Hi, I want a small driverless truck in next year's catalogue. Our customers are small warehouses, parts shops and training labs. They push loaded racks around by hand all day and can't afford a big automation project. It should follow magnetic tape on the floor, drive in under a rack on castors, lift it clear and carry it off. We sell the rack with it, so design both. I expect 200 sets a year.

Payload is 200 kg on the rack, speed 0.5 m/s, and it has to last an 8-hour shift and recharge without anyone plugging it in. The rack takes our 1,000 x 880 mm pallet, and people load it by hand, so the pallet shouldn't sit higher than 350 mm. When carried, the rack's wheels should be at least 25 mm off the floor. Racks get put back carelessly, so it must still pick up one that stands 15 mm off line. Truck and rack together have to turn on the spot in a 1.7 m circle and climb 4-degree ramps on dry concrete. Several customers have a goods lift, so everything including the load must stay under 430 kg. It works indoors, dry, 5 to 40 °C, with people walking about, so plan for ISO 3691-4.

Customers have no service department. One person with hand tools should be able to change the battery without jacking the truck up. Build cost for truck and rack should stay under about €9,000, bought parts included. How you make it and who supplies it is up to you.

# The design

## What the brief comes down to

I budget 140 kg for the truck and 28 kg for the rack. Adding up the parts points nearer 190 kg for both, so grip, braking and castors are sized for 390 kg laden.

- **Ramp, 4°:** 390 × 9.81 × sin 4° = 267 N, plus 57 N rolling at 1.5%: 324 N.
- **Lift:** 200 kg load, 28 kg rack and about 35 kg of moving steel: 2.6 kN.
- **Uneven support:** two opposite corners carry everything, so 1.3 kN on one lift point.
- **Height:** with 40 mm rack tubes and 25 mm of lift, the truck must pass under about 285 mm.

## Turning and lifting: the options

| Choice | Option | Result |
|---|---|---|
| Drive | Steered wheel at one end, fixed wheels 326 mm behind the middle | Turns about the fixed axle; the rack's far corner sweeps 1.95 m. Out |
| | **Two driven wheels at mid-length, four castors** | 1.48 m, with the rack's brake pedals turned outward |
| Lift | Scissor, 440 mm arms, 120 mm closed | 2.6 × 423/120 = 9.2 kN at the pins, across the space of the wheel motors. Out |
| | Four motorised screws | Three more motors and drives, against the cost aim. Out |
| | **Four screws, one chain, one motor** | One motor and drive to buy; the screws cannot drift apart |
| Battery | Lead-acid, half discharged daily | 1,920 Wh at 33 Wh/kg is 58 kg; 437 kg laden. Out |
| | **LiFePO4, 24 V 40 Ah** | 11 kg |

## Keeping two tyres on the floor

With six rigid wheels, the driven pair would hang 326 × tan 2° = 11 mm clear at the foot of a ramp. Each drive unit therefore sits on a 24 mm steel swing arm with 15 mm of bump and 20 mm of droop.

Two springs of 517 N act 85 and 125 mm from the pivot, and the axle is at 195 mm. That gives 557 N at the tyre; the unit's own weight brings it to about 615 N. The pivot is only 52 mm above the floor, so a pull changes tyre load by 52/195 = 0.27 of itself. At a friction of 0.4 the pair passes 0.4 × 1,230/(1 + 0.27 × 0.4) = 445 N.

The preload can't go much higher, or the empty truck lifts off its castors: at about 159 kg they keep 330 N, and 90 N at full bump.

| Axis | Needed | Available |
|---|---|---|
| Drive wheel, 125 mm | 162 N × 0.0625 m = 10 Nm | 1.27 × 32 × 0.85 = 34.5 Nm |
| Wheel motor at 0.5 m/s | 2,440 rpm | 3,000 rpm |
| Drive tyre | 740 N at full bump | 250 kg |
| Lift, at the worm gearbox | 2,600 × 0.004/(2π × 0.3 × 0.95) = 5.8 Nm | 12 Nm |
| Lift force | 2.6 kN | 5.4 kN |

Grip is the limit, not torque.

## Lifting 50 mm inside a 255 mm body

Tr20 × 4 screws stand on a 440 × 320 mm pattern. Their 4° lead angle holds the load at ordinary friction, and the motor has a brake as well. One 06B chain pulls about 190 N. Four 20 mm hardened rods in linear bearings take the side loads.

The nuts lift a welded frame of 40 × 40 × 2 mm tube. Its mid-span blocks lie under the rack's central tubes, so load goes into the frame and not into free plate. Half the load at mid-beam gives 1,300 × 440/4 = 143 Nm, about 40 MPa.

## Catching a rack that stands crooked

The rack's underside is at 275 mm and the pallet's seat at 315 mm. The plate meets the rack after 17 mm and carries it for the other 33 mm. Eight jaws with 30° ramps, 17 mm long, guide the rack's central tubes into 44 mm gaps and catch a rack up to about 20 mm off. The jaws' tops stand at 269 mm, so they pass 6 mm under the tubes.

## Two ends, two jobs

Electrics fill the front end and the battery the rear. The hatches open on to the control board, the fuses and the battery's plug. Each end has a safety scanner, a stop button, a rubber safety edge and a tape sensor 30 mm above the floor. The sensors hang from aluminium decks, with the steel base cut back 30 mm all round.

Brass bars on the front panel are there to meet a charging station, which isn't in the model yet. A relay keeps them dead until a charger's voltage is sensed.

Power cables run in a tray over one drive wheel, most signals over the other. Each wheel motor unplugs behind its skirt. There are no hoses.

## Making 200 a year

A mould for a metre-long cover might cost €60,000, or €300 a truck in the first year. Folded sheet needs no mould.

| Pieces | Material | Process | What it asks |
|---|---|---|---|
| Chassis | S235, mostly 3 to 10 mm | Laser, fold, weld | Tap threads after welding |
| Shell, hatches, panels | DC01, 2 mm | Laser, fold | 2 mm bend radii; separate pressed corners |
| End decks | 5052 aluminium, 6 mm | Laser | Flat, countersunk |
| Swing arms | S235, 24 mm | Laser, face, bore | Bores in one set-up |
| Lift screws, nuts | C45, phosphor bronze | Turn | Nut thread and seat in one chucking |
| Guide rods | Hardened shafting | Cut | Threads only in the soft core |
| Lift frame, rack | S235 tube | Saw, weld | Face the lift frame's pads after welding |
| Charging block, bars | Acetal, brass | Mill | Two set-ups |

Motors, reducers, castors, bearings, chain, scanners, drives and battery are bought.

## Building it and getting back in

1. Weld and coat the chassis; fit the safety edges and castors.
2. Build the lift gear on the bench, time its screws, close the chain and lower the unit in.
3. Fit the electrics, then the shell.
4. Slide the drive units in from the sides and fit their springs from above.
5. Fit skirts, lift plate, battery, panels and hatches.

The battery's plug is reached with only the rear hatch off. Taking out twelve screws frees hatch, panel, scanner and strap, and the pack slides straight out by its handle.

## Check against the brief

| Target | Verdict |
|---|---|
| 200 kg | Met on a flat floor with the load central: 74 kg on a truck castor rated 200, 59 kg on a rack castor rated 150. On uneven floors, rocking on two castors, they take 142 and 115 kg, within their ratings; to be tested there |
| 0.5 m/s | Met, by motor speed |
| 8 hours | To be tested: 960 Wh allows 120 W on average, and the draw of drives, brakes and controls over a shift must first be added up |
| Recharges unaided | Missed so far: the truck has its contact bars and relay, but the model has no charging station. Its sprung contacts, the stopping error they must allow, its charger and its guard against touch have still to be worked out |
| Pallet 1,000 × 880 | Met: 1,030 × 924 between the guides |
| Seat under 350 mm | Met: 315 mm standing, 348 mm when carried |
| Wheels 25 mm up | Met: 33 mm |
| Rack 15 mm off | To be tested: the jaws catch about 20 mm, which leaves 5 mm for the truck's own tracking error, or 3 mm where a brake pedal is turned inward. If it strays further, the jaws need longer, flatter ramps and the castors shorter pedals |
| 1.7 m circle | Met: 1.48 m |
| 4° ramp | Met at friction 0.4: 445 N against 324 N; the bumper clears the ramp's foot by 7 mm |
| Under 430 kg | To be weighed: 368 kg budgeted, about 390 kg expected |
| ISO 3691-4 | Not shown. Stopping takes about 170 mm on the flat and 280 mm down 4°; the scanner field is 450 mm. The risk assessment is still to be done. The scanners see only what lies beyond the truck's ends, not people beside it, where the rack's corners sweep when it turns on the spot; that needs sensors on the sides, or turning places kept clear of people |
| 5 to 40 °C, indoors, dry | Not shown: the bought parts' temperature ratings, above all the battery's for charging, and the heat around the drives in a 40 °C room need checking |
| Battery change | Met: hand tools, truck on its wheels |
| €9,000 | Not costed. One lift motor and sheet covers without a mould serve it, but bought parts need quotes and made parts a price before release |

**Weak spots, and what they still need**

- Grip doesn't grow with load. Starting with castors against a 3 mm floor joint may take about 520 N, more than the tyres pass at a friction of 0.4. This stays open: either the tyres get a compound that holds 0.48 on dry concrete, or the buyer agrees that such joints on the route are filled, which I haven't asked yet.
- If the laden truck rocks on two castors, their trail puts about 142 kg on the nearer one. On castors rated 150 kg, a load more than about 35 mm off centre toward it would exceed the rating. The truck's are rated 200 kg, which allows 58/200 of the 841 mm between the two, or about 240 mm; their 35 mm wheels swing clear in their wells by 4.8 mm.
- A laden rack rocking on two castors puts about 115 kg on each. Its frame may twist enough to share the load, but if a castor breaks, 200 kg can tip on to whoever is loading, so castors rated 100 kg won't do. The rack's are rated 150 kg, on hard polyamide wheels that keep them low. That allows 35/200 of the 1,323 mm between the two, or about 230 mm off centre; the manual asks for loads within 200 mm of the middle. Their brake pedals reach 80 mm from the swivel at most. Turned inward, they pass the truck by 18 mm, or by 3 mm if the rack stands 15 mm off line.
- The 6 mm under the rack needs a flat floor at pick-up points. The buyer has yet to say whether customers have one; if not, the rack's legs must grow, by 8 mm at most, which leaves 25 mm of lift.

design.py (build123d, millimetres) builds the pieces and their assembly, and ends with product, the parts list, where each made piece names the folder of its shop programs. Its other words: bodies: what moves as one, the first standing still; joins: how the copies of a body hold; joints: a tree, each at 0 in the pose drawn; stops: copies that meet at the end of a range; couples: gears, screws, belts and cables; rolls: how it runs on the floor; springs: their two ends; cables: drawn only; order: each copy with the way it comes from, and how far; show: about six seconds of the product at work; along: threaded on before the wire is fixed; carries: the load of its use; yearly: how many are made in a year; spec: the ratings, loads, sizes and flows of such a product; drives: what moves each axis; tools: tool points with their payload. Part 1 of 4:

FILE: design.py
"""Tape-guided under-ride lifting AGV for 200 kg, with its castered rack."""
import functools
import math

from build123d import *


# ---- Body: half sizes from the centre, heights from the floor
NOSE_X, END_X, SIDE_Y, TOP = 550, 525, 345, 255
CORNER_R, SHOULDER, LIP = 85, 26, 8
SKIN, SKIN_R = 2, 2  # sheet gauge and inside bend radius
CORNER_X, CORNER_Y = END_X - CORNER_R, SIDE_Y - CORNER_R
HEM_Z, SKIRT_Z = 97, 54
CLOSER_L, CLOSER_ANGLE = 105, 65
HATCH_X, HATCH_Y, SEAM = 397, 220, 1
HATCH_SCREW_X, HATCH_SCREW_Y, HATCH_SCREW_PITCH, LUG_T = 439, 167, 18, 4
RIB_X, RIB_L, RIB_W, RIB_T = 387, 624, 32, 6  # stiffens the deck and closes the hatch's inner seam from below
COAMING_GAP, COAMING_H = 10, 14  # a flange under the deck, round the lift plate, on which the deck seal is clipped
SEAL_WALL, SEAL_GRIP, SEAL_LIP, SEAL_REACH, SEAL_NIP = 2.5, 0.25, 1.2, 4, 0.3  # free, the lip reaches SEAL_REACH past the plate's edge: more than the plate can lie off centre
LAMP_L, LAMP_W = 290, 16
VENT_X, VENT_PITCH, VENT_COUNT, VENT_Z, VENT_H, VENT_W = 387, 26, 7, 194, 22, 10
SKIRT_T, SKIRT_X, SKIRT_R, SKIRT_LOW, SKIRT_HIGH, SKIRT_FOOT, SKIRT_CREST, SKIRT_LAP = 2, 421, 58, 128, 178, 220, 126, 16
ARCH_X, ARCH_Z, ARCH_R = 326, 45, 62
SKIRT_SCREWS = [(s * x, z) for s in (-1, 1) for x, z in ((88, 170), (260, 120), (348, 120), (413, 66))]
ANTENNA_Y, ANTENNA_Z, STUB_Z = 244, 132, 112
BUMPER_Z, BUMPER_H, BAND_T, BAND_R, BAND_X, BAND_Y = 39, 28, 3, 81, 442, 240
EDGE_RAIL_H, EDGE_RAIL_D, EDGE_RAIL_FLOOR, EDGE_RAIL_WALL, EDGE_RAIL_MOUTH = 26, 8.5, 2, 1.5, 18  # the C-rail that holds a safety edge
EDGE_SCREW_PITCH, EDGE_SCREW_ANGLES = 108, (15, 80)  # along the rail's straight, and round each of its corners
EDGE_CAP_L, EDGE_CAP_TIP, EDGE_CAP_FLOOR, EDGE_CAP_PITCH = 20, 10, 5, 14

# ---- End panels: places as (y, z)
PANEL_Y, PANEL_TOP, BUTTON_HOLE = 185, 217, 22.3
WINDOW_HOLE, WINDOW_PITCH, WINDOW_T = (26, 12), 100, 1
PANEL_SCREWS = [(s * y, z) for s in (-1, 1) for y, z in ((172, 107), (108, 210))]
TWIN_PITCH = 26  # the control panel has a second screw inside each lower one
STOP_AT, SWITCH_AT, WINDOW_AT, SOUNDER_AT = (-158, 186), (-158, 134), (0, 116), (130, 146)
RELEASE_AT, INLET_AT = (240, 134), (240, 192)  # brake release key and hand-charging socket, in the shell's rear wall so that they stay when the covers come off
BUTTONS_AT = [(-88, 188), (-88, 134)]
SOUNDER_PITCH = 64
CHARGE_Z, CHARGE_W, CHARGE_H, CHARGE_T, CHARGE_HOLES = 166, 80, 54, 8, (70, 44)
BAR_L, BAR_W, BAR_T, BAR_SUNK, BAR_PITCH, BAR_HOLES = 54, 12, 12, 4, 30, 30

# ---- Chassis
BASE_Z, BASE_T = 35, 5
FLOOR = BASE_Z + BASE_T
FRAME_T, FRAME_TOP, HATCH_RAIL_L, HATCH_RAIL_H = 4, 224, 340, 21
FRAME_X, BASE_Y = END_X - SKIN, BAND_Y + BAND_R
WELL_T, WELL_X0, WELL_X1, WELL_Y, WELL_CUT = 3, 228, 420, 172, 45
SEAT_Z, SEAT_T, RAIL_T, RAIL_H = 128, 8, 4, 30
RAIL_Y = SIDE_Y - SKIN - RAIL_T
SEAT_Y, SEAT_TOP = RAIL_Y - 3, SEAT_Z + SEAT_T  # the shell and its side rails pass the seats with 3 to spare
BRACE_Y, BRACE_WEB, TAB_W, TAB_Z, TAB_TOP = 180, 470, 24, 100, 118
SHELL_POST, SHELL_POST_TOP, SHELL_POST_TAPPED = 12, TOP - SKIN - LUG_T, 11
SHELL_POST_Y = BRACE_Y + FRAME_T + SHELL_POST / 2
SPLASH_Y, SPLASH_T, SPLASH_ROOF_Y, SPLASH_ARCH = 204, 3, 267, 114
BAY_X, BAY_Y = 53, 76  # the base plate's opening for a wheel motor
WALL_SOCKET_X, WALL_SOCKETS = 176, {23: 62, 12: 102}  # thread and height of a wheel motor's power and encoder sockets, which face the skirt
ACCESS_D = 12  # for a straight driver, through a splash wall's roof
BULKHEAD_X, BULKHEAD_T, LEDGE_W, LEDGE_Y, LEDGE_BAR_W, LEDGE_BAR_T = 280, 4, 48, 128, 22, 8
LEDGE_END_W, LEDGE_TAPER, LEDGE_R = 24, 20, 30  # beside the housings' screws, and the way there
GROMMETS, GROMMET_Z, GROMMET_D = (-128, -76, 100), 70, 40

# ---- The flat deck inside each bumper, with a scanner over it and a tape sensor under it
DECK_X, DECK_T, DECK_SPACER, DECK_NOTCH = 437, 6, 6, (474, 158, 206)
DECK_TOP = FLOOR + DECK_SPACER + DECK_T
DECK_SCREWS = [(x, s * y) for s in (-1, 1) for x, y in ((447, 128), (490, 250))]
TAPE_X, TAPE_L, TAPE_W, TAPE_H, TAPE_PITCH, TAPE_TAPPED, TAPE_CLEAR = 464, 170, 28, 16, 140, 12, 30  # no steel lies within TAPE_CLEAR of the sensor
SCANNER_W, SCANNER_Z, SCANNER_TOP, SCANNER_HOLES, SCANNER_HOLES_Z, SCANNER_TAPPED = 80, 54, 140, (56, 24), 118, 8  # scans 78 above the floor, between deck and hem
SCREEN_T, SCREEN_Y, SCREEN_FOOT, SCREEN_SCREW = 4, 166, 470, (460, 138)
SCANNER_X = DECK_X + SCREEN_T + SCANNER_W / 2

# ---- Castors, which swing out through the arches
CASTOR_X, CASTOR_Y, CASTOR_D, CASTOR_W, TRAIL, CASTOR_HOLES, CASTOR_T = ARCH_X, 266, 100, 35, 38, (80, 64), 4

# ---- Drive units and their suspension
WHEEL_D, WHEEL_W, WHEEL_Y, WHEEL_PCD, HUB_RATIO = 125, 50, 295, 52, 32
AXLE_Z = WHEEL_D / 2
MOTOR_W, MOTOR_L, MOTOR_PILOT, MOTOR_PCD, MOTOR_SHAFT, MOTOR_FLANGE = 60, 150, 50, 70, 14, 8  # servo frame 60
GEAR_PCD, GEAR_FACE = 76, 52
ARM_Y, ARM_T, ARM_RING, ARM_BOSS = 232, 24, 45, 16
ARM_MID = ARM_Y + ARM_T / 2
PIVOT_X, PIVOT_Z, PIN_D, BUSH_D, BUSH_L, BUSH_FLANGE = -195, 52, 16, 20, 12, 2  # low and far off, so that a pull at the tyre changes its load by only 0.27 of the pull
ARM_LOW, ARM_TOP, TAIL_END, TAIL_Z, TAIL_TOP = 60, 84, 86, 78.5, 96
CLEVIS_X, CLEVIS_L, CLEVIS_W, CLEVIS_H, CLEVIS_BRIDGE = -187, 64, 60, 50, 8
CLEVIS_GAP = ARM_T + 2 * BUSH_FLANGE + 0.2
CLEVIS_HOLES, DOWEL_X, DOWEL_D, DOWEL_L, DOWEL_SUNK = (50, 44), 11, 6, 16, 13
# 13.6 N/mm each: 615 N on the tyre, and 8 N more for each mm of bump. At a floor friction of 0.4 the two tyres pass 445 N, and 390 kg need 390 N to climb 5 degrees.
# The empty vehicle keeps 330 N on its castors, and 90 N at full bump.
SPRINGS_X, SPRING_D, SPRING_WIRE, SPRING_COILS, SPRING_FITTED, SPRING_FREE, CAP_T, CAP_STEM = (-110, -70), 26, 4, 18, 104, 142, 4, 50
SPRING_ROD_D, SPRING_ROD_L, SPRING_ROD_THREAD, SPRING_ROD_FOOT, SPRING_ROD_HEX, SPRING_ROD_HEX_H = 12, 208, 60, 8, 8, 7  # the nut starts on it with the spring slack
ANCHOR_L, ANCHOR_W, ANCHOR_T = 64, 26, 10
BUFFER_X, BUFFER_D, BUFFER_H, BUFFER_STUD = 74, 16, 10, 12  # 20 of droop and 15 of bump; a 5 degree ramp takes 14 of each

# ---- Lift
STROKE, OVERRUN = 50, 2  # between the switches, and on to each hard stop
PLATE_L, PLATE_W, PLATE_R, PLATE_T, PLATE_GAP = 710, 584, 116, 6, 3
PLATE_Z = TOP - PLATE_T
DISC_D, DISC_T, DISC_HOLE, DISC_STUD = 380, 3, 24, 126
PLATE_HOLES_M8, PLATE_HOLES_M4 = [(238, 133), (197, 199), (131, 242)], [(215, 243), (241, 243)]
LOCATOR_R, LOCATOR_L, LOCATOR_W, LOCATOR_HOLES = 240, 148, 62, (128, 42)
JAW_GAP, JAW_L, JAW_W, JAW_H, JAW_RAMP, JAW_ANGLE, JAW_SLOT, JAW_HOLE, JAW_PITCH = 44, 30, 36, 11, 17, 30, 10, 23, 23
APRON_H, RACK_SENSOR_L, RACK_SENSOR_Z = 54, 45, TOP + DISC_T - 1
# ---- Under the lift plate
TABLE_Z, TABLE_T, TABLE_X, TABLE_Y, SPOT_FACE = 112, 8, 258, 200, 0.5
TABLE_TOP = TABLE_Z + TABLE_T
TABLE_SCREWS = [(s * 245, y) for s in (-1, 1) for y in (-105, 0, 105)]
SCREW_X, SCREW_Y, ROD_X = 220, 160, 120
THREAD_D, LEAD, THREAD_DEPTH, THREAD_TIP, THREAD_CHAMFER = 20, 4, 2.25, 1.4, 2.5  # Tr20 x 4, ISO 2904
JOURNAL_D, SCREW_Z, JOURNAL_Z, COLLAR_Z, COLLAR_H, THREAD_Z, SCREW_TOP = 15, 75, 96.5, 147, 4, 157, 244
KEY_W, KEY_L, KEY_Z, KEY_DEPTH = 5, 16, 137, 3  # DIN 6885 A
HOUSING_D, HOUSING_FLANGE, HOUSING_T, HOUSING_L, HOUSING_PCD, HOUSING_BORE = 44, 72, 6, 24, 58, 29
BEARING_D, BEARING_H, BEARING_Z, SPACER_D, SPACER_H = 35, 11, 99, 20, 6  # two 7202 B, back to back
CIRCLIP_D, CIRCLIP_T, CIRCLIP_Z = 37, 1.5, BEARING_Z + 2 * BEARING_H  # DIN 472 size 35
NUT_D, NUT_L, NUT_FLANGE, NUT_T, NUT_SPIGOT, NUT_PITCH = 30, 13, 64, 10, 7, 52
GUIDE_D, GUIDE_L, GUIDE_FLANGE, GUIDE_T, GUIDE_PCD, ROD_D = 32, 80, 54, 8, 43, 20  # LMF20LUU
ROD_L, WASHER_D, WASHER_T = GUIDE_L + STROKE + 2 * OVERRUN, 30, 4
HOUSING_Z, GUIDE_Z = TABLE_TOP - SPOT_FACE, TABLE_Z + SPOT_FACE - GUIDE_T
PAD_Z, PAD_T, PAD_W, PAD_END = GUIDE_Z + GUIDE_L + OVERRUN, 8.5, 72, 34
TUBE, TUBE_WALL, TUBE_R = 40, 2, 3
BEAM_L, CROSS_X, BLOCK_Y, BLOCK_L, BLOCK_PITCH = 496, 168, 142, 48, 26
BEAM_Z = PAD_Z + PAD_T + TUBE / 2
BLOCK_T = PLATE_Z - BEAM_Z - TUBE / 2
CHAIN_PITCH, TEETH, TOOTH_W, ROLLER_D, SPROCKET_L = 9.525, 20, 5.3, 6.35, 20  # 06B, ISO 606
CHAIN_R, CHAIN_Z = TEETH * CHAIN_PITCH / (2 * math.pi), COLLAR_Z - TOOTH_W / 2
WORM_X, WORM_OFFSET, WORM_Z, WORM_FACE, WORM_PCD, WORM_BOSS, WORM_SHAFT, WORM_RATIO = -20, 30, 80, 55, 65, 55, 14, 20  # worm gearbox size 030, with its own pilot and bolt circle
IDLER_X, IDLER_Y, IDLER_SLOT_X, IDLER_SLOT, IDLER_L, POST_H = -210, -45, -195, 40, 18, 15  # the slot takes up 2% of the chain
GUARD_X, GUARD_Y, GUARD_T, GUARD_LIP, GUARD_POST, GUARD_POST_H = 256, 202, 1.5, 17, (130, 122), 35
FLAG_T, FLAG_Z, FLAG_H, LIMIT_Y, LIMIT_L = 3, 167, 60, 50, 60
FLAG_X, LIMIT_X = -CROSS_X - TUBE / 2, -CROSS_X - TUBE / 2 - FLAG_T - 2
LIMITS_Z = (FLAG_Z, FLAG_Z + STROKE)  # the flag's lower edge passes an inductive switch at each end of the stroke
BRACKET_X, BRACKET_T, BRACKET_FOOT, BRACKET_HOLE, BRACKET_PITCH = -228, 4, 29, 19, 24

# ---- Electrics
MOUNT_X, MOUNT_L, MOUNT_W, MOUNT_T = -360, 148, 324, 6
MOUNT_TOP = FLOOR + MOUNT_T
MOUNT_SCREWS = [(x, y) for x in (-412, -296) for y in (-58, 152)]
DRIVE_X, DRIVE_L, DRIVE_H, DRIVE_PITCH, DRIVES_Y, EAR_T = MOUNT_X, 120, 96, 136, (-132, -82), 2.5
DRIVE_PLUGS, DRIVE_PLUG_W, DRIVE_PLUG_H = {"encoder": (38, 14), "motor": (4, 32)}, 16, 18  # on top of a drive: x and length
DRIVE_ROWS = ((-9, 14), (3,))  # y of each axis's plugs, on the wheel drive and on the lift drive
DIN_X, DIN_Y, DIN_L, DIN_H, DIN_PITCH = -338, 52, 204, 7.5, 192  # EN 60715 top-hat rail 35
BOARD_X, BOARD_Y, BOARD_L, BOARD_W, BOARD_T, BOARD_HOLES, PILLAR_H = -459, 30, 80, 160, 1.6, (70, 150), 10
SHELF_T, SHELF_X, SHELF_FOOT, SHELF_TOP, SHELF_SCREW = 3, -412, -386, 147, (-395, 65)
BATTERY_X, BATTERY_Z, BATTERY_L, BATTERY_W, BATTERY_H = 356, 55, 150, 290, 135  # above the end deck and below the apron, so that it slides straight out
OUTLET_X, OUTLET_Y, OUTLET_TOP, OUTLET = 459, 88, 160, (50, 26, 28)  # the pack's socket faces up under the rear hatch, on the side away from the fuse box
BATTERY_PLUG, BATTERY_PLUG_SUNK, DATA_SOCKET_Y, DATA_SOCKET_Z, DATA_SOCKET_L = (36, 16, 48), 15, 128, 156, 9
TRAY_T, TRAY_X0, TRAY_X1, TRAY_LIP = 2, 284, 416, 20
STRAP_X, STRAP_W, STRAP_Y, STRAP_GAP, STRAP_TAB, FOAM_T = 413, 30, 168, 2, 120, 3
STRAP_SCREWS = [(STRAP_X, s * (STRAP_Y - 9)) for s in (-1, 1)]
RFID_X, RFID_W, RFID_PITCH, RFID_SHIM = 150, 80, 94, 5
SWITCHGEAR_Y, SWITCHGEAR_PITCH = 204, 110  # clear of the castor bolts' tips
FUSE_BOX, FUSE_BOX_Z, FUSE_BOX_PITCH = (70, 44, 34), 186, 86  # on a shell post, under a hatch
DUCT_L, DUCT_Y, DUCT_W, DUCT_H, DUCT_T, DUCT_SCREW_X, DUCT_SCREW_Y, DUCT_POST_H = 516, 303, 62, 14, 1.5, 250, 324, 10

# ---- Rack and its load
RACK_X, RACK_L, RACK_W, RACK_Z, RACK_PITCH = 623, 1050, 944, 275, 315
LEG_L, LEG_W, LEG_WALL, LEG_R = 75, 50, 3, 5
FOOT_Z, FOOT_T, FOOT_L, FOOT_W, FOOT_HOLES = 88, 6, 96, 90, (74, 68)
ANGLE_T, ANGLE_L, ANGLE_Z, ANGLE_TOP, ANGLE_CUT = 4, 98, 248, 355, 27
RAMP_L, RAMP_T, RAMP_LAND, RAMP_ANGLE = 82, 10, 2, 30
ROLLER_WHEEL_D, ROLLER_WHEEL_W, RACK_TRAIL, RACK_CASTOR_T = 62, 32, 22, 4
PALLET_L, PALLET_W, PALLET_H, CARTON = 1000, 880, 123, (190, 590, 105)
CARTONS_AT = [(-140, 46), (135, 42), (340, 8)]

LOW = (Align.CENTER, Align.CENTER, Align.MIN)
HIGH = (Align.CENTER, Align.CENTER, Align.MAX)
SIGNS = (1, -1)
QUADS = [(1, 1), (-1, 1), (-1, -1), (1, -1)]
CLEAR = {3: 3.4, 4: 4.5, 5: 5.5, 6: 6.6, 8: 9, 10: 11}
SINK = {d: round(2.24 * d, 2) for d in (4, 6)}  # ISO 10642
COARSE = {3: 0.5, 4: 0.7, 5: 0.8, 6: 1, 8: 1.25, 10: 1.5, 12: 1.75}


def quad(x, y):
    return [(a * x, b * y) for a, b in QUADS]


def grid(pitches):
    return quad(pitches[0] / 2, pitches[1] / 2)


def polar(pcd, count=4, start=45):
    return [(pcd / 2 * math.cos(a), pcd / 2 * math.sin(a)) for a in (math.radians(start + 360 * k / count) for k in range(count))]


def shifted(points, x, y):
    return [(x + p[0], y + p[1]) for p in points]


def mirrored(half):
    """The corners of a whole outline from those at +x."""
    return [*half, *[(-p[0], *p[1:]) for p in reversed(half)]]


def contour(corners):
    """A face through corners (x, y), or (x, y, r) where one is rounded."""
    spots, edges, ends = [Vector(p[0], p[1]) for p in corners], [], []
    for k, corner in enumerate(corners):
        here = spots[k]
        back, on = (spots[k - 1] - here).normalized(), (spots[(k + 1) % len(spots)] - here).normalized()
        if len(corner) > 2:
            half = math.acos(back.dot(on)) / 2
            run, crown = corner[2] / math.tan(half), corner[2] / math.sin(half) - corner[2]
            ends.append((here + back * run, here + (back + on).normalized() * crown, here + on * run))
        else:
            ends.append((here,))
    for k, end in enumerate(ends):
        if (end[0] - ends[k - 1][-1]).length > 1e-6:
            edges.append(Edge.make_line(ends[k - 1][-1], end[0]))
        if len(end) > 1:
            edges.append(Edge.make_three_point_arc(*end))
    face = Face(Wire(edges))
    return face if face.normal_at().Z > 0 else -face


def bent(line, t, r):
    """The section of a sheet that lies to the left of a line of corners, with inside radius r."""
    spots = [Vector(*p) for p in line]
    ways = [(b - a).normalized() for a, b in zip(spots, spots[1:])]
    near, far = [], []
    for here, before, after in zip(spots, [ways[0], *ways], [*ways, ways[-1]]):
        mid, turn = (before + after) / (1 + before.dot(after)), before.cross(after).Z
        radii = ([], []) if abs(turn) < 1e-9 else ([r + t], [r]) if turn > 0 else ([r], [r + t])
        near.append((here.X, here.Y, *radii[0]))
        far.append((here.X - t * mid.Y, here.Y + t * mid.X, *radii[1]))
    return contour(near + far[::-1])


def dots(points, d):
    """Round faces for holes."""
    return [Face(Wire.make_circle(d / 2)).moved(Location(p)) for p in points]


def lying(plane, faces):
    return [plane.location * f for f in faces]


def shoulder(out, low):
    """The body's section from a wall's lower edge up over the bevel."""
    return [(out, low), (out, TOP - SHOULDER), (out - SHOULDER, TOP)]


def skirt_edge(inset, low):
    """The skirt's upper edge at +x, or a line that far inside it."""
    slip = inset * math.tan(math.atan2(SKIRT_HIGH - SKIRT_LOW, SKIRT_FOOT - SKIRT_CREST) / 2)
    return [(SKIRT_X - inset, low), (SKIRT_X - inset, SKIRT_LOW - inset, SKIRT_R - inset), (SKIRT_FOOT - slip, SKIRT_LOW - inset, 30 + inset), (SKIRT_CREST - slip, SKIRT_HIGH - inset, 30 - inset)]


def well_line(out, y):
    """The wall round a castor, or a line that far outside it."""
    slip = out * math.tan(math.radians(22.5))
    return [(WELL_X0 - out, y), (WELL_X0 - out, WELL_Y + WELL_CUT - slip), (WELL_X0 + WELL_CUT - slip, WELL_Y - out), (WELL_X1 + out, WELL_Y - out), (WELL_X1 + out, y)]


# Tapped holes that two pieces share, in the body's x and y
CASTOR_BOLTS = shifted(grid(CASTOR_HOLES), CASTOR_X, CASTOR_Y)
SWITCHGEAR_SCREWS = [(CASTOR_X + s * SWITCHGEAR_PITCH / 2, SWITCHGEAR_Y) for s in SIGNS]
CLEVIS_DOWELS = [(DOWEL_X, s * CLEVIS_HOLES[1] / 2) for s in SIGNS]
CLEVIS_SCREWS, DOWELS_AT = ([p for s in SIGNS for p in shifted(holes, CLEVIS_X, s * ARM_MID)] for holes in (grid(CLEVIS_HOLES), CLEVIS_DOWELS))
SPRINGS_AT = [(x, s * ARM_MID) for s in SIGNS for x in SPRINGS_X]
BUFFERS_AT, ROOF_BUFFERS_AT = ([(x, s * ARM_MID) for s in SIGNS] for x in (BUFFER_X, 0))
RFID_SCREWS = shifted(grid((RFID_PITCH, RFID_PITCH)), RFID_X, 0)
TAPE_SCREWS = [(TAPE_X, s * TAPE_PITCH / 2) for s in SIGNS]
SCREEN_SCREWS = [(SCREEN_SCREW[0], s * SCREEN_SCREW[1]) for s in SIGNS]
SCANNER_SCREWS = shifted(grid(SCANNER_HOLES), 0, SCANNER_HOLES_Z)
SHELL_POSTS_AT = quad(HATCH_SCREW_X, SHELL_POST_Y)
FUSE_BOX_SCREWS_Z = [FUSE_BOX_Z + s * FUSE_BOX_PITCH / 2 for s in SIGNS]
SHELF_SCREWS = [(SHELF_SCREW[0], BOARD_Y + s * SHELF_SCREW[1]) for s in SIGNS]
SCREWS_AT, RODS_AT = quad(SCREW_X, SCREW_Y), quad(ROD_X, SCREW_Y)
HOUSING_SCREWS = [p for at in SCREWS_AT for p in shifted(polar(HOUSING_PCD, 4, 0), *at)]
GUIDE_SCREWS = [p for at in RODS_AT for p in shifted(polar(GUIDE_PCD), *at)]
GUARD_POSTS = quad(*GUARD_POST)
WORM_SCREWS = shifted(polar(WORM_PCD), WORM_X, 0)
BRACKET_SCREWS = [(BRACKET_X - BRACKET_HOLE, LIMIT_Y + s * BRACKET_PITCH / 2) for s in SIGNS]
PLATE_SCREWS = [p for s in SIGNS for p in quad(CROSS_X + s * BLOCK_PITCH / 2, BLOCK_Y)]
JAW_SCREWS = quad(JAW_GAP / 2 + JAW_HOLE, JAW_PITCH / 2)
DRIVE_SCREWS = [(DRIVE_X + s * DRIVE_PITCH / 2, y) for y in DRIVES_Y for s in SIGNS]
DIN_SCREWS = [(DIN_X, DIN_Y + s * DIN_PITCH / 2) for s in SIGNS]
BOARD_SCREWS = shifted(grid(BOARD_HOLES), BOARD_X, BOARD_Y)
CHARGE_SCREWS = shifted(grid(CHARGE_HOLES), 0, CHARGE_Z)
SOUNDER_SCREWS = [(SOUNDER_AT[0] + s * SOUNDER_PITCH / 2, SOUNDER_AT[1]) for s in SIGNS]
SOUNDER_HOLES = shifted([(0, 0), *polar(16, 6, 0), *polar(32, 12, 0)], *SOUNDER_AT)
WINDOW_SCREWS = [(WINDOW_AT[0] + s * WINDOW_PITCH / 2, WINDOW_AT[1]) for s in SIGNS]


def both_ends(points):
    """Places at +x, and the same turned about z."""
    return [(s * x, s * y) for s in (-1, 1) for x, y in points]


def round_disc(points):
    """A locator's holes, at each of the four locators."""
    return [p for x, y in points for p in ((x, LOCATOR_R + y), (x, y - LOCATOR_R), (LOCATOR_R + y, x), (y - LOCATOR_R, x))]


# ======== Shell and covers

def make_shell():
    """Deck and side walls, folded from one blank."""
    ear = CORNER_R - SHOULDER - LIP
    lean = math.radians(CLOSER_ANGLE)
    root = CORNER_X - 8
    wall = shoulder(SIDE_Y, SKIRT_Z)
    vents = [contour([(s * (x + a), VENT_Z + b, 1) for a, b in ((VENT_W / 2, 0), (-VENT_W / 2, 0), (-VENT_W / 2 - VENT_H, VENT_H), (VENT_W / 2 - VENT_H, VENT_H))])
             for s in SIGNS for x in (VENT_X - k * VENT_PITCH for k in range(VENT_COUNT))]
    with BuildPart() as shell:
        extrude(Plane.YZ * bent(mirrored(wall), SKIN, SKIN_R), CORNER_X, both=True)
        with BuildSketch(Plane.XY.offset(TOP - SKIN)):
            RectangleRounded(2 * (CORNER_X + ear), 2 * (CORNER_Y + ear), ear)
        extrude(amount=SKIN)
        for a, b in QUADS:  # the end walls beside the hatches
            line = [(a * x, z) for x, z in [*shoulder(END_X, HEM_Z), (CORNER_X + ear, TOP)]][::a]
            extrude(Plane.XZ.offset(-b * HATCH_Y) * bent(line, SKIN, SKIN_R), CORNER_Y - HATCH_Y, dir=(0, b, 0))
        with BuildSketch(Plane.XY.offset(TOP - SKIN)):
            RectangleRounded(PLATE_L + 2 * PLATE_GAP, PLATE_W + 2 * PLATE_GAP, PLATE_R + PLATE_GAP)
            with Locations((END_X, 0), (-END_X, 0)):
                Rectangle(2 * (END_X - HATCH_X), 2 * HATCH_Y)
        extrude(amount=SKIN, mode=Mode.SUBTRACT)
        extrude(lying(Plane.XZ, [contour(mirrored(skirt_edge(SKIRT_LAP, 0))), *vents, *dots(SKIRT_SCREWS, CLEAR[4])]), SIDE_Y, both=True, mode=Mode.SUBTRACT)
        for s in SIGNS:  # relief over the tabs that close the corners below the hem
            with Locations((s * (root + CORNER_X) / 2, 0, HEM_Z)):
                Box(CORNER_X - root, 2 * SIDE_Y, HEM_Z, align=HIGH, mode=Mode.SUBTRACT)
        for a, b in QUADS:
            line = [(a * x, b * y) for x, y in ((CORNER_X + CLOSER_L * math.cos(lean), SIDE_Y - CLOSER_L * math.sin(lean)), (CORNER_X, SIDE_Y), (root, SIDE_Y))][::a * b]
            extrude(Plane.XY.offset(SKIRT_Z) * bent(line, SKIN, SKIN_R), HEM_Z - SKIN - SKIRT_Z)
        extrude(lying(Plane.YZ.offset(-END_X), dots([(ANTENNA_Y, ANTENNA_Z), (-ANTENNA_Y, STUB_Z)], 6.5)), SKIN, mode=Mode.SUBTRACT)  # SMA sockets
        extrude(lying(Plane.YZ.offset(END_X), dots([(-y, z) for y, z in (RELEASE_AT, INLET_AT)], BUTTON_HOLE)), -SKIN, mode=Mode.SUBTRACT)  # IEC 60947-5-1 size 22
    return shell.part


CORNER_LINE = [*shoulder(CORNER_R, HEM_Z), (CORNER_R - SHOULDER - LIP, TOP)]


def make_shell_corner():
    with BuildPart() as corner:
        revolve(Plane.XZ * bent(CORNER_LINE, SKIN, SKIN_R), Axis.Z, 90)
    return corner.part


LUG_SEAT = (0, SHELL_POST_Y - HATCH_SCREW_Y, LUG_T)


def make_hatch_lug():  # takes two hatch screws, and seats the shell on a post of the chassis
    with BuildPart() as lug:
        with BuildSketch():
            with Locations((0, 30)):
                RectangleRounded(30, 100, 3)
            with GridLocations(0, HATCH_SCREW_PITCH, 1, 2):
                Circle(2, mode=Mode.SUBTRACT)
        extrude(amount=LUG_T)
        with Locations(LUG_SEAT):
            CounterSinkHole(CLEAR[4] / 2, SINK[4] / 2, counter_sink_angle=90)
    return lug.part


def make_deck_rib():
    with BuildPart() as rib:
        with BuildSketch():
            RectangleRounded(RIB_W, RIB_L, 3)
        extrude(amount=RIB_T)
    return rib.part


def make_coaming():
    """Half of the flange that carries the deck seal"""
    x, y = PLATE_L / 2 + COAMING_GAP + SKIN, PLATE_W / 2 + COAMING_GAP + SKIN
    with BuildPart() as coaming:
        extrude(bent([(0, -y), (x, -y), (x, y), (0, y)], SKIN, PLATE_R + COAMING_GAP), COAMING_H)
    return coaming.part


HATCH_SCREWS = [(HATCH_SCREW_X, a * (HATCH_SCREW_Y + b * HATCH_SCREW_PITCH / 2)) for a, b in QUADS]
BEVEL = Plane((END_X - SHOULDER / 2, 0, TOP - SHOULDER / 2), x_dir=(0, 1, 0), z_dir=(1, 0, 1))


def make_hatch():
    with BuildPart() as hatch:
        extrude(Plane.XZ * bent([*shoulder(END_X, HEM_Z), (HATCH_X + SEAM, TOP)], SKIN, SKIN_R), HATCH_Y - SEAM, both=True)
        with BuildSketch(Plane.YZ.offset(END_X)):
            RectangleRounded(2 * (PANEL_Y + SEAM), 2 * (PANEL_TOP + SEAM), 3)
        extrude(amount=-SKIN, mode=Mode.SUBTRACT)
        with BuildSketch(BEVEL):
            RectangleRounded(LAMP_L, LAMP_W, 1)
        extrude(amount=-SKIN, mode=Mode.SUBTRACT)
        extrude(lying(Plane.XY.offset(TOP), dots(HATCH_SCREWS, CLEAR[4])), -SKIN, mode=Mode.SUBTRACT)
    return hatch.part


UPPER_PANEL_SCREWS, LOWER_PANEL_SCREWS = PANEL_SCREWS[1::2], PANEL_SCREWS[::2]
TWIN_SCREWS = [(y - math.copysign(TWIN_PITCH, y), z) for y, z in LOWER_PANEL_SCREWS]


def make_hatch_rail():  # takes the panel's upper screws and comes off with the hatch
    with BuildPart() as rail:
        with BuildSketch():
            with Locations((0, FRAME_TOP - HATCH_RAIL_H / 2)):
                RectangleRounded(HATCH_RAIL_L, HATCH_RAIL_H, 2)
            with Locations(UPPER_PANEL_SCREWS):
                Circle(2, mode=Mode.SUBTRACT)
        extrude(amount=FRAME_T)
    return rail.part


def make_skirt():
    with BuildPart() as skirt:
        with BuildSketch():
            add(contour(mirrored(skirt_edge(0, SKIRT_Z))))
            with Locations((ARCH_X, ARCH_Z), (-ARCH_X, ARCH_Z)):
                Circle(ARCH_R, mode=Mode.SUBTRACT)
            with Locations(SKIRT_SCREWS):
                Circle(CLEAR[4] / 2, mode=Mode.SUBTRACT)
        extrude(amount=SKIRT_T)
    return skirt.part


def end_panel(*buttons):
    with BuildPart() as panel:
        with BuildSketch():
            with Locations((0, (HEM_Z + PANEL_TOP) / 2)):
                RectangleRounded(2 * PANEL_Y, PANEL_TOP - HEM_Z, 3)
            with Locations(PANEL_SCREWS):
                Circle(CLEAR[4] / 2, mode=Mode.SUBTRACT)
            with Locations(STOP_AT, *buttons):
                Circle(BUTTON_HOLE / 2, mode=Mode.SUBTRACT)  # IEC 60947-5-1 size 22
            with Locations(WINDOW_AT):  # shows the scanner's status lamps
                SlotOverall(*WINDOW_HOLE, mode=Mode.SUBTRACT)
            with Locations(WINDOW_SCREWS):
                Circle(CLEAR[3] / 2, mode=Mode.SUBTRACT)
        extrude(amount=SKIN)
    return panel.part


def make_rear_panel():
    return end_panel()


def make_status_window():
    with BuildPart() as window:
        with BuildSketch():
            RectangleRounded(WINDOW_PITCH + 14, WINDOW_HOLE[1] + 8, 3)
            with GridLocations(WINDOW_PITCH, 0, 2, 1):
                Circle(CLEAR[3] / 2, mode=Mode.SUBTRACT)
        extrude(amount=WINDOW_T)
    return window.part


def make_control_panel():
    with BuildPart() as panel:
        add(end_panel(SWITCH_AT, *BUTTONS_AT))
        with BuildSketch():
            with Locations((0, CHARGE_Z)):
                RectangleRounded(BAR_L, BAR_PITCH + 16, 4)
            with Locations(CHARGE_SCREWS + SOUNDER_SCREWS):
                Circle(CLEAR[3] / 2)
            with Locations(TWIN_SCREWS):
                Circle(CLEAR[4] / 2)
            with Locations(SOUNDER_HOLES):
                Circle(1.5)
        extrude(amount=SKIN, mode=Mode.SUBTRACT)
    return panel.part


POST_HOLE, TERMINAL_H = 9, 10  # each bar's terminal post passes through the block


def make_charging_block():
    with BuildPart() as block:
        with BuildSketch():
            RectangleRounded(CHARGE_W, CHARGE_H, 5)
            with GridLocations(*CHARGE_HOLES, 2, 2):
                Circle(CLEAR[3] / 2, mode=Mode.SUBTRACT)
            with GridLocations(BAR_HOLES, BAR_PITCH, 2, 2):
                Circle(CLEAR[4] / 2, mode=Mode.SUBTRACT)
            with GridLocations(0, BAR_PITCH, 1, 2):
                Circle(POST_HOLE / 2, mode=Mode.SUBTRACT)
        extrude(amount=CHARGE_T)
        with BuildSketch(Plane.XY.offset(CHARGE_T)):
            with GridLocations(0, BAR_PITCH, 1, 2):
                SlotOverall(BAR_L + 0.2, BAR_W + 0.2)
        extrude(amount=-BAR_SUNK, mode=Mode.SUBTRACT)
    return block.part


BAR_EDGE, BAR_TAPPED = 2, 9.5


def make_charging_bar():
    with BuildPart() as bar:
        with BuildSketch():
            SlotOverall(BAR_L, BAR_W)
        extrude(amount=BAR_T)
        chamfer(bar.edges().group_by(Axis.Z)[-1], BAR_EDGE)
        with GridLocations(BAR_HOLES / 2, 0, 3, 1):
            Cylinder(2, BAR_TAPPED, align=LOW, mode=Mode.SUBTRACT)
    return bar.part


# ======== Chassis

BASE_TAPS = {4: RFID_SCREWS + MOUNT_SCREWS + both_ends(DECK_SCREWS), 5: STRAP_SCREWS + CLEVIS_SCREWS}


def make_base_plate():
    tyre = WHEEL_Y - WHEEL_W / 2 - 6
    bay = [(BAY_X, BAY_Y, 5), (BAY_X, tyre), (AXLE_Z + 10, tyre, 5), (AXLE_Z + 10, BASE_Y, 5)]
    well = [(*p, WELL_T) if 0 < k < 4 else p for k, p in enumerate(well_line(0, BASE_Y))]
    quarter = [*bay, *well, (FRAME_X, BASE_Y, BAND_R)]
    with BuildPart() as plate:
        with BuildSketch():
            add(contour(mirrored([*quarter, *[(p[0], -p[1], *p[2:]) for p in reversed(quarter)]])))
            with GridLocations(2 * TAPE_X, 0, 2, 1):
                RectangleRounded(TAPE_W + 2 * TAPE_CLEAR, TAPE_L + 2 * TAPE_CLEAR, 15, mode=Mode.SUBTRACT)
            with Locations((RFID_X, 0)):
                RectangleRounded(RFID_W + 4, RFID_W + 4, 10, mode=Mode.SUBTRACT)
            with Locations([(PIVOT_X + 5, s * ARM_MID) for s in SIGNS]):  # for the boss of each swing arm
                RectangleRounded(50, CLEVIS_GAP + 0.8, 2, mode=Mode.SUBTRACT)
            for d, places in ((DOWEL_D, DOWELS_AT), (SPRING_ROD_D + 2, SPRINGS_AT), (CLEAR[5], BUFFERS_AT), *BASE_TAPS.items()):
                with Locations(places):
                    Circle(d / 2, mode=Mode.SUBTRACT)
        extrude(amount=BASE_T)
    return plate.part


def make_spring_anchor():
    """Welded under the base plate, against which the springs pull it; two spring rods screw into it from above."""
    with BuildPart() as anchor:
        with BuildSketch():
            RectangleRounded(ANCHOR_L, ANCHOR_W, 6)
            with GridLocations(SPRINGS_X[1] - SPRINGS_X[0], 0, 2, 1):
                Circle(SPRING_ROD_FOOT / 2, mode=Mode.SUBTRACT)
        extrude(amount=ANCHOR_T)
    return anchor.part


def make_wheel_well():
    with BuildPart() as well:
        extrude(bent(well_line(WELL_T, BASE_Y), WELL_T, WELL_T), SEAT_Z - FLOOR)
    return well.part


SEAT_TAPS = {8: CASTOR_BOLTS, 5: [*SWITCHGEAR_SCREWS, (DUCT_SCREW_X, DUCT_SCREW_Y)]}


def make_castor_seat():
    with BuildPart() as seat:
        with BuildSketch():
            add(contour([(*p, 2 * WELL_T) if 0 < k < 4 else p for k, p in enumerate(well_line(WELL_T, SEAT_Y))]))
            for d, places in SEAT_TAPS.items():
                with Locations(places):
                    Circle(d / 2, mode=Mode.SUBTRACT)
        extrude(amount=SEAT_T)
    return seat.part


LEDGE_SCREWS = [p for p in TABLE_SCREWS if p[0] > 0]


def make_bulkhead():
    """Ties two wheel wells together and carries the lift table on its ledge, which narrows past the bearing housings and is welded to the wells' slanted walls."""
    tip, flange, bend = BULKHEAD_X - LEDGE_W, BULKHEAD_X - LEDGE_END_W, BULKHEAD_X - 2 * BULKHEAD_T
    corner, end = well_line(WELL_T, BASE_Y)[2]
    ledge = [(tip, LEDGE_Y), (flange, LEDGE_Y + LEDGE_TAPER, LEDGE_R), (flange, end + corner - flange, 2), (corner, end), (bend, end)]
    with BuildPart() as wall:
        extrude(Plane.XZ * bent([(BULKHEAD_X, FLOOR), (BULKHEAD_X, TABLE_Z), (flange, TABLE_Z)], BULKHEAD_T, BULKHEAD_T), end, both=True)
        extrude(Plane.XY.offset(TABLE_Z) * whole(ledge), -BULKHEAD_T)
        extrude(lying(Plane.YZ.offset(BULKHEAD_X), dots([(-y, GROMMET_Z) for y in GROMMETS], GROMMET_D)), -BULKHEAD_T, mode=Mode.SUBTRACT)
        extrude(lying(Plane.XY.offset(TABLE_Z), dots(LEDGE_SCREWS, CLEAR[8])), -BULKHEAD_T, mode=Mode.SUBTRACT)
    return wall.part


def make_ledge_bar():
    """Welded under a ledge, to give the table's screws their thread."""
    with BuildPart() as bar:
        with BuildSketch():
            with Locations((LEDGE_SCREWS[0][0], 0)):
                RectangleRounded(LEDGE_BAR_W, 2 * LEDGE_Y - 12, 3)
            with Locations(LEDGE_SCREWS):
                Circle(4, mode=Mode.SUBTRACT)
        extrude(amount=LEDGE_BAR_T)
    return bar.part


def make_side_rail():
    """Welded inside the shell's wall, to stiffen it and give the skirt's screws their thread."""
    over = RAIL_H - SKIRT_LAP
    with BuildPart() as rail:
        with BuildSketch():
            add(contour(mirrored([(SKIRT_X + 2, SKIRT_Z + 2, 2), (SKIRT_X + 2, SKIRT_LOW + over, 10), (SKIRT_FOOT, SKIRT_LOW + over, 30), (SKIRT_CREST, SKIRT_HIGH + over, 30)])))
            add(contour(mirrored(skirt_edge(SKIRT_LAP, 0))), mode=Mode.SUBTRACT)
            with Locations(SKIRT_SCREWS):
                Circle(2, mode=Mode.SUBTRACT)
        extrude(amount=RAIL_T)
    return rail.part


def make_splash_wall():
    """Ties two wheel wells together, keeps a tyre's dirt from the lift gear, and carries a motor's sockets and the bump buffer. Its holes stand both ways, so that one piece serves both sides."""
    with BuildPart() as wall:
        extrude(Plane.YZ * bent([(SPLASH_ROOF_Y, SEAT_TOP), (SPLASH_Y, SEAT_TOP), (SPLASH_Y, FLOOR)], SPLASH_T, SPLASH_T), WELL_X0 - WELL_T, both=True)
        with BuildSketch(Plane.XZ.offset(-SPLASH_Y)):
            RectangleRounded(2 * BAY_X, 2 * SPLASH_ARCH, 15)
            for d, z in WALL_SOCKETS.items():
                with Locations([(s * WALL_SOCKET_X, z) for s in SIGNS]):
                    Circle(d / 2 + 0.25)
        extrude(amount=-SPLASH_T, mode=Mode.SUBTRACT)
        with BuildSketch(Plane.XY.offset(SEAT_TOP)):
            with Locations([(s * x, ARM_MID) for s in SIGNS for x in SPRINGS_X]):
                Circle(SPRING_D / 2 + 3)
            with Locations([(s * x, y) for s in SIGNS for x, y in CLEVIS_SCREWS if y > 0]):
                Circle(ACCESS_D / 2)
            with Locations(ROOF_BUFFERS_AT[0]):
                Circle(CLEAR[5] / 2)
        extrude(amount=-SPLASH_T, mode=Mode.SUBTRACT)
    return wall.part


def make_end_brace():
    """Reaches over the scanner's plane to the end panel."""
    start, end = WELL_X1 + WELL_T, FRAME_X - FRAME_T
    with BuildPart() as brace:
        extrude(contour([(start, FLOOR), (BRACE_WEB, FLOOR), (BRACE_WEB, TAB_Z, 5), (end, TAB_Z), (end, TAB_TOP), (BRACE_WEB, SEAT_Z), (start, SEAT_Z)]), FRAME_T)
    return brace.part


def panel_tab(count):
    with BuildPart() as tab:
        with BuildSketch():
            with Locations((0, (TAB_Z + TAB_TOP) / 2)):
                RectangleRounded(TAB_W + (count - 1) * TWIN_PITCH, TAB_TOP - TAB_Z, 1)
            with Locations((0, LOWER_PANEL_SCREWS[0][1])), GridLocations(TWIN_PITCH, 0, count, 1):
                Circle(2, mode=Mode.SUBTRACT)
        extrude(amount=FRAME_T)
    return tab.part


def make_panel_tab():
    """At the rear, where the battery passes between two of them."""
    return panel_tab(1)


def make_twin_tab():
    return panel_tab(2)


def make_shell_post():
    """The shell stands on four of these; two also carry a fuse box, and two a lamp's socket."""
    with BuildPart() as post:
        with Locations((0, 0, SHELL_POST_TOP)):
            Box(SHELL_POST, SHELL_POST, SHELL_POST_TOP - TAB_Z, align=HIGH)
            Cylinder(2, SHELL_POST_TAPPED, align=HIGH, mode=Mode.SUBTRACT)
        extrude(lying(Plane.YZ, dots([(0, z) for z in FUSE_BOX_SCREWS_Z], 5)), SHELL_POST, both=True, mode=Mode.SUBTRACT)
    return post.part


def make_end_deck():
    """Aluminium, since the tape sensor hangs under it."""
    deep, near, far = DECK_NOTCH
    half = [(FRAME_X - 1, BASE_Y - 1, BAND_R - 1), (DECK_X, BASE_Y - 1), (DECK_X, far), (deep, far, 3), (deep, near, 3), (DECK_X, near)]
    with BuildPart() as deck:
        with BuildSketch():
            add(contour([*half, *[(p[0], -p[1], *p[2:]) for p in reversed(half)]]))
            with Locations(SCREEN_SCREWS):
                Circle(2.5, mode=Mode.SUBTRACT)
        extrude(amount=DECK_T)
        with Locations([(*p, DECK_T) for p in DECK_SCREWS + TAPE_SCREWS]):
            CounterSinkHole(CLEAR[4] / 2, SINK[4] / 2, counter_sink_angle=90)
    return deck.part


def make_scanner_bracket():
    """Holds the scanner by its back, and closes the slot behind it."""
    side = SCANNER_W / 2 + 4
    with BuildPart() as bracket:
        extrude(Plane.XZ * bent([(DECK_X, SCANNER_TOP), (DECK_X, DECK_TOP), (SCREEN_FOOT, DECK_TOP)], SCREEN_T, SCREEN_T), SCREEN_Y, both=True)
        with BuildSketch(Plane.YZ.offset(DECK_X)):
            with Locations([(s * (side + SCREEN_Y), HEM_Z + SCANNER_TOP) for s in SIGNS]):
                RectangleRounded(2 * SCREEN_Y, 2 * SCANNER_TOP, 5)
            with Locations((0, DECK_TOP)):
                RectangleRounded(2 * side, 6 * SCREEN_T, 2)
            with Locations(SCANNER_SCREWS):
                Circle(CLEAR[5] / 2)
        extrude(amount=SCREEN_FOOT - DECK_X, mode=Mode.SUBTRACT)
        extrude(lying(Plane.XY.offset(DECK_TOP), dots(SCREEN_SCREWS, CLEAR[5])), SCREEN_T, mode=Mode.SUBTRACT)
    return bracket.part


EDGE_HOLE_D, EDGE_HOLE_Y, EDGE_HOLE_Z = 5, 200, FLOOR + DECK_SPACER / 2  # the safety edge's lead and its rail's screws come in between base plate and end deck
BAND_FRONT, BAND_SIDE = FRAME_X + BAND_T, BASE_Y + BAND_T
EDGE_HOLES = [(s * EDGE_HOLE_Y, EDGE_HOLE_Z - BUMPER_Z) for s in SIGNS]


def on_band(y, angle=0):
    """On the band's outer face at the height of the rail's screws: at y, and so far round the corner that begins there."""
    way = Vector(1, 0, 0).rotate(Axis.Z, angle)
    return Plane(Vector(BAND_X, y, EDGE_HOLE_Z - BUMPER_Z) + way * (BAND_R + BAND_T), z_dir=way)


EDGE_SCREWS = [*[on_band((k - 1.5) * EDGE_SCREW_PITCH) for k in range(4)], *[on_band(s * BAND_Y, s * angle) for s in SIGNS for angle in EDGE_SCREW_ANGLES]]
EDGE_CAP_SCREWS = [Plane((BAND_X - EDGE_CAP_L / 2, s * BAND_SIDE, k * EDGE_CAP_PITCH / 2), z_dir=(0, s, 0)) for s in SIGNS for k in SIGNS]


def band_blank():
    x, y, end = BAND_FRONT, BAND_SIDE, BAND_X - EDGE_CAP_L
    with BuildPart() as band:
        extrude(bent([(end, -y), (x, -y), (x, y), (end, y)], BAND_T, BAND_R), EDGE_RAIL_H / 2, both=True)
        extrude(lying(Plane.YZ.offset(x), dots(EDGE_HOLES, EDGE_HOLE_D)), -BAND_T, mode=Mode.SUBTRACT)
    return band.part


def make_bumper_band():
    with BuildPart() as band:
        add(band_blank())
        with Locations(*EDGE_SCREWS, *EDGE_CAP_SCREWS):
            Cylinder(2, BAND_T + 1, align=HIGH, mode=Mode.SUBTRACT)
    return band.part


# ======== Suspension

LEAD_IN = 0.4
ARM_SLOT = (22, 14)  # lets the arm swing round each spring's rod

def make_swing_arm():
    """Flat in x and y, with the axle at the origin."""
    nose, seat = PIVOT_X - ARM_BOSS, SPRINGS_X[0] - SPRING_D / 2 - 5
    side = [(nose, PIVOT_Z + 12.5, 12), (nose, PIVOT_Z - ARM_BOSS, 14), (PIVOT_X + 10, PIVOT_Z - ARM_BOSS, 20), (seat - 7, ARM_LOW, 30), (0, ARM_LOW), (0, TAIL_Z),
            (TAIL_END, TAIL_Z, 4), (TAIL_END, TAIL_TOP, 4), (0, TAIL_TOP), (-10, ARM_TOP), (seat, ARM_TOP, 10)]
    with BuildPart() as arm:
        with BuildSketch():
            Circle(ARM_RING)
            with Locations((0, -AXLE_Z)):
                add(contour(side))
            Circle(MOTOR_PILOT / 2, mode=Mode.SUBTRACT)
            with Locations((PIVOT_X, PIVOT_Z - AXLE_Z)):
                Circle(BUSH_D / 2, mode=Mode.SUBTRACT)
            with Locations(polar(MOTOR_PCD)):
                Circle(2.5, mode=Mode.SUBTRACT)
            with Locations(polar(GEAR_PCD, 4, 0)):
                Circle(CLEAR[5] / 2, mode=Mode.SUBTRACT)
        extrude(amount=ARM_T)
        seats = arm.edges().filter_by(GeomType.CIRCLE).filter_by(lambda e: e.is_closed and e.radius >= BUSH_D / 2 - 0.1)
        chamfer(seats, LEAD_IN)
        with BuildSketch(Plane.XZ):
            with Locations([(x, ARM_T / 2) for x in SPRINGS_X]):
                SlotOverall(*ARM_SLOT)
        extrude(amount=ARM_RING, both=True, mode=Mode.SUBTRACT)
    return arm.part


CLEVIS_EDGE = 1


def make_clevis():
    """Stands on its two ears over the arm; two dowels set the wheel's direction."""
    with BuildPart() as clevis:
        Box(CLEVIS_L, CLEVIS_W, CLEVIS_H, align=LOW)
        Box(CLEVIS_L, CLEVIS_GAP, CLEVIS_H - CLEVIS_BRIDGE, align=LOW, mode=Mode.SUBTRACT)
        chamfer(clevis.edges().group_by(Axis.Z)[0], CLEVIS_EDGE)
        with GridLocations(*CLEVIS_HOLES, 2, 2):
            Cylinder(CLEAR[5] / 2, CLEVIS_H, align=LOW, mode=Mode.SUBTRACT)
        with Locations(CLEVIS_DOWELS):
            Cylinder(DOWEL_D / 2, DOWEL_SUNK, align=LOW, mode=Mode.SUBTRACT)
        extrude(lying(Plane.XZ, dots([(PIVOT_X - CLEVIS_X, PIVOT_Z - FLOOR)], PIN_D)), CLEVIS_W, both=True, mode=Mode.SUBTRACT)
    return clevis.part


def steps(*rows):
    """A turned profile through (diameter, z) rows; a third number breaks that corner."""
    corners = [(d / 2, z) for d, z, *_ in rows]
    out = []
    for k, row in enumerate(rows):
        here = Vector(*corners[k])
        ways = [(Vector(*corners[(k + n) % len(rows)]) - here).normalized() for n in (-1, 1)]
        out += [tuple(here + w * row[2])[:2] for w in ways] if len(row) > 2 else [corners[k]]
    return out


def turned(profile):
    return Plane.XZ * contour(profile)


PIN_GROOVE = CLEVIS_W + 0.2  # DIN 6799 size 12
PIN_PROFILE = steps((0, 3), (22, 3, 0.5), (22, 0), (PIN_D - 0.07, 0), (PIN_D - 0.07, -PIN_GROOVE), (12, -PIN_GROOVE), (12, -PIN_GROOVE - 1.35), (PIN_D - 0.07, -PIN_GROOVE - 1.35), (PIN_D - 0.07, -PIN_GROOVE - 4.8, 1), (0, -PIN_GROOVE - 4.8))
BUSH_PROFILE = steps((PIN_D, BUSH_FLANGE, 0.4), (26, BUSH_FLANGE), (26, 0), (BUSH_D + 0.04, 0), (BUSH_D + 0.04, -BUSH_L, 0.5), (PIN_D, -BUSH_L))
CAP_BORE, CAP_STEM_D = SPRING_ROD_D + 0.5, SPRING_D - 2 * SPRING_WIRE - 1.5
CAP_PROFILE = steps((CAP_BORE, CAP_T), (SPRING_D + 2, CAP_T), (SPRING_D + 2, 0), (CAP_STEM_D, 0), (CAP_STEM_D, -CAP_STEM, 1), (CAP_BORE, -CAP_STEM))
SPRING_ROD_NECK = SPRING_ROD_L - SPRING_ROD_HEX_H
SPRING_ROD_PROFILE = steps((0, SPRING_ROD_L), (9.5, SPRING_ROD_L, 0.75), (9.5, SPRING_ROD_NECK), (SPRING_ROD_D, SPRING_ROD_NECK - 1.25), (SPRING_ROD_D, 0, 0.3), (6, 0), (6, -2),
                           (SPRING_ROD_FOOT, -2), (SPRING_ROD_FOOT, -ANCHOR_T, 0.8), (0, -ANCHOR_T))


def make_pivot_pin():
    with BuildPart() as pin:
        revolve(turned(PIN_PROFILE), Axis.Z)
    return pin.part


def make_pivot_bush():
    with BuildPart() as bush:
        revolve(turned(BUSH_PROFILE), Axis.Z)
    return bush.part


def make_spring_rod():
    """Goes down through the arm, and is driven by the hexagon on its top until its shoulder seats on the anchor."""
    with BuildPart() as rod:
        revolve(turned(SPRING_ROD_PROFILE), Axis.Z)
        with BuildSketch(Plane.XY.offset(SPRING_ROD_NECK)):
            Circle(SPRING_ROD_D / 2)
            RegularPolygon(SPRING_ROD_HEX / 2, 6, major_radius=False, mode=Mode.SUBTRACT)
        extrude(amount=SPRING_ROD_HEX_H, mode=Mode.SUBTRACT)
    return rod.part


def make_spring_cap():
    """Its stem keeps the spring straight."""
    with BuildPart() as cap:
        revolve(turned(CAP_PROFILE), Axis.Z)
    return cap.part


def make_spring():
    with BuildPart() as spring:
        Cylinder(SPRING_D / 2, SPRING_FITTED, align=LOW)
        Cylinder(SPRING_D / 2 - SPRING_WIRE, SPRING_FITTED, align=LOW, mode=Mode.SUBTRACT)
    return spring.part


# ======== Lift gear

TABLE_TAPS = {6: HOUSING_SCREWS, 5: GUIDE_SCREWS + BRACKET_SCREWS + GUARD_POSTS}


TABLE_SEATS = {1: (HOUSING_FLANGE + 2, SCREWS_AT), -1: (GUIDE_FLANGE + 2, RODS_AT)}  # spot-faced on top and underneath


def table_blank():
    cut = WELL_X0 + WELL_Y + WELL_CUT - 9
    with BuildPart() as table:
        with BuildSketch():
            add(contour(mirrored([(cut - TABLE_Y, -TABLE_Y, 10), (TABLE_X, TABLE_X - cut, 10), (TABLE_X, cut - TABLE_X, 10), (cut - TABLE_Y, TABLE_Y, 10)])))
            with Locations((125, 0)):
                RectangleRounded(170, 220, 25, mode=Mode.SUBTRACT)
            with Locations((-115, 0)):
                RectangleRounded(90, 220, 25, mode=Mode.SUBTRACT)
            with Locations((0, SCREW_Y - 8), (0, 8 - SCREW_Y)):
                SlotOverall(150, 54, mode=Mode.SUBTRACT)
            with Locations((IDLER_SLOT_X, IDLER_Y)):  # holds the square neck of the idler's bolt
                RectangleRounded(IDLER_SLOT + CLEAR[10], CLEAR[10], 1, mode=Mode.SUBTRACT)
            for d, places in ((HOUSING_D + 0.4, SCREWS_AT), (GUIDE_D + 0.4, RODS_AT), (WORM_BOSS + 0.4, [(WORM_X, 0)]), (CLEAR[6], WORM_SCREWS), (CLEAR[8], TABLE_SCREWS), *TABLE_TAPS.items()):
                with Locations(places):
                    Circle(d / 2, mode=Mode.SUBTRACT)
        extrude(amount=TABLE_T)
    return table.part


def make_lift_table():
    with BuildPart() as table:
        add(table_blank())
        for s, (d, places) in TABLE_SEATS.items():
            extrude(lying(Plane.XY.offset(TABLE_T * (s > 0)), dots(places, d)), -s * SPOT_FACE, mode=Mode.SUBTRACT)
    return table.part


SHOULDER_AT, CIRCLIP_AT, CIRCLIP_GROOVE = BEARING_Z - HOUSING_Z, CIRCLIP_Z - HOUSING_Z, CIRCLIP_T + 0.1
HOUSING_PROFILE = steps((BEARING_D, HOUSING_T, 0.5), (HOUSING_FLANGE, HOUSING_T, 0.5), (HOUSING_FLANGE, 0), (HOUSING_D, 0), (HOUSING_D, -HOUSING_L, 1), (HOUSING_BORE, -HOUSING_L, 0.5), (HOUSING_BORE, SHOULDER_AT),
                        (BEARING_D, SHOULDER_AT), (BEARING_D, CIRCLIP_AT), (CIRCLIP_D, CIRCLIP_AT), (CIRCLIP_D, CIRCLIP_AT + CIRCLIP_GROOVE), (BEARING_D, CIRCLIP_AT + CIRCLIP_GROOVE))  # the bore is H7
SPACER_PROFILE = steps((JOURNAL_D, SPACER_H, 0.3), (SPACER_D, SPACER_H), (SPACER_D, 0), (JOURNAL_D, 0, 0.3))


def make_bearing_spacer():
    """One lies on each side of the inner rings, so that the locknut clamps a solid stack against the screw's collar."""
    with BuildPart() as spacer:
        revolve(turned(SPACER_PROFILE), Axis.Z)
    return spacer.part


def make_bearing_housing():
    with BuildPart() as housing:
        revolve(turned(HOUSING_PROFILE), Axis.Z)
        with Locations(polar(HOUSING_PCD, 4, 0)):
            Cylinder(CLEAR[6] / 2, HOUSING_T, align=LOW, mode=Mode.SUBTRACT)
    return housing.part


def thread_turn(root, mouth, z):
    """One turn of a trapezoidal groove, from its root radius out past its mouth."""
    wide = THREAD_TIP / 2 + abs(mouth - root) * math.tan(math.radians(15))
    section = Plane.XZ * contour([(root, z - THREAD_TIP / 2), (mouth, z - wide), (mouth, z + wide), (root, z + THREAD_TIP / 2)])
    return Solid.sweep(section, Wire([Edge.make_helix(LEAD, LEAD, THREAD_D / 2 - 1, (0, 0, z))]), is_frenet=True)


RELIEF_Z = JOURNAL_Z - 3.5
SCREW_PROFILE = steps((0, SCREW_TOP), (THREAD_D, SCREW_TOP, THREAD_CHAMFER), (THREAD_D, THREAD_Z), (JOURNAL_D, THREAD_Z), (JOURNAL_D, COLLAR_Z + COLLAR_H), (THREAD_D, COLLAR_Z + COLLAR_H), (THREAD_D, COLLAR_Z), (JOURNAL_D - 0.01, COLLAR_Z),
                      (JOURNAL_D - 0.01, JOURNAL_Z, 0.5), (9.5, JOURNAL_Z), (9.5, RELIEF_Z), (12, RELIEF_Z), (12, SCREW_Z, 1), (0, SCREW_Z))
GROOVE_Z = THREAD_Z - 1.5 * LEAD


def make_lift_screw():
    turn = thread_turn(THREAD_D / 2 - THREAD_DEPTH, THREAD_D / 2 + 0.3, GROOVE_Z)
    with BuildPart(mode=Mode.PRIVATE) as worm:
        revolve(turned([*SCREW_PROFILE[:4], (0, THREAD_Z)]), Axis.Z)
        for k in range(math.ceil((SCREW_TOP - GROOVE_Z) / LEAD) + 1):
            add(turn.moved(Location((0, 0, k * LEAD))), mode=Mode.SUBTRACT, clean=False)
    with BuildPart() as screw:
        revolve(turned([(0, THREAD_Z), *SCREW_PROFILE[4:]]), Axis.Z)
        with BuildSketch(Plane.YZ.offset(JOURNAL_D / 2 - KEY_DEPTH)):
            with Locations((0, KEY_Z)):
                SlotOverall(KEY_L, KEY_W, rotation=90)
        extrude(amount=KEY_W, mode=Mode.SUBTRACT)
        add(worm.part, clean=False)
    return screw.part


NUT_BORE = THREAD_D - LEAD
NUT_PROFILE = steps((NUT_BORE, NUT_SPIGOT, THREAD_CHAMFER), (NUT_D, NUT_SPIGOT, 1), (NUT_D, 0), (NUT_FLANGE, 0), (NUT_FLANGE, -NUT_T, 0.5), (NUT_D, -NUT_T), (NUT_D, -NUT_T - NUT_L, 0.5), (NUT_BORE, -NUT_T - NUT_L, THREAD_CHAMFER))
NUT_SCREWS = [(0, s * NUT_PITCH / 2) for s in SIGNS]
NUT_GROOVE_Z = GROOVE_Z + LEAD / 2 - PAD_Z
NIPPLE_AT, NIPPLE_TAPPED, GREASE_WAY = (NUT_FLANGE / 2, 0, -NUT_T / 2), 9, 3
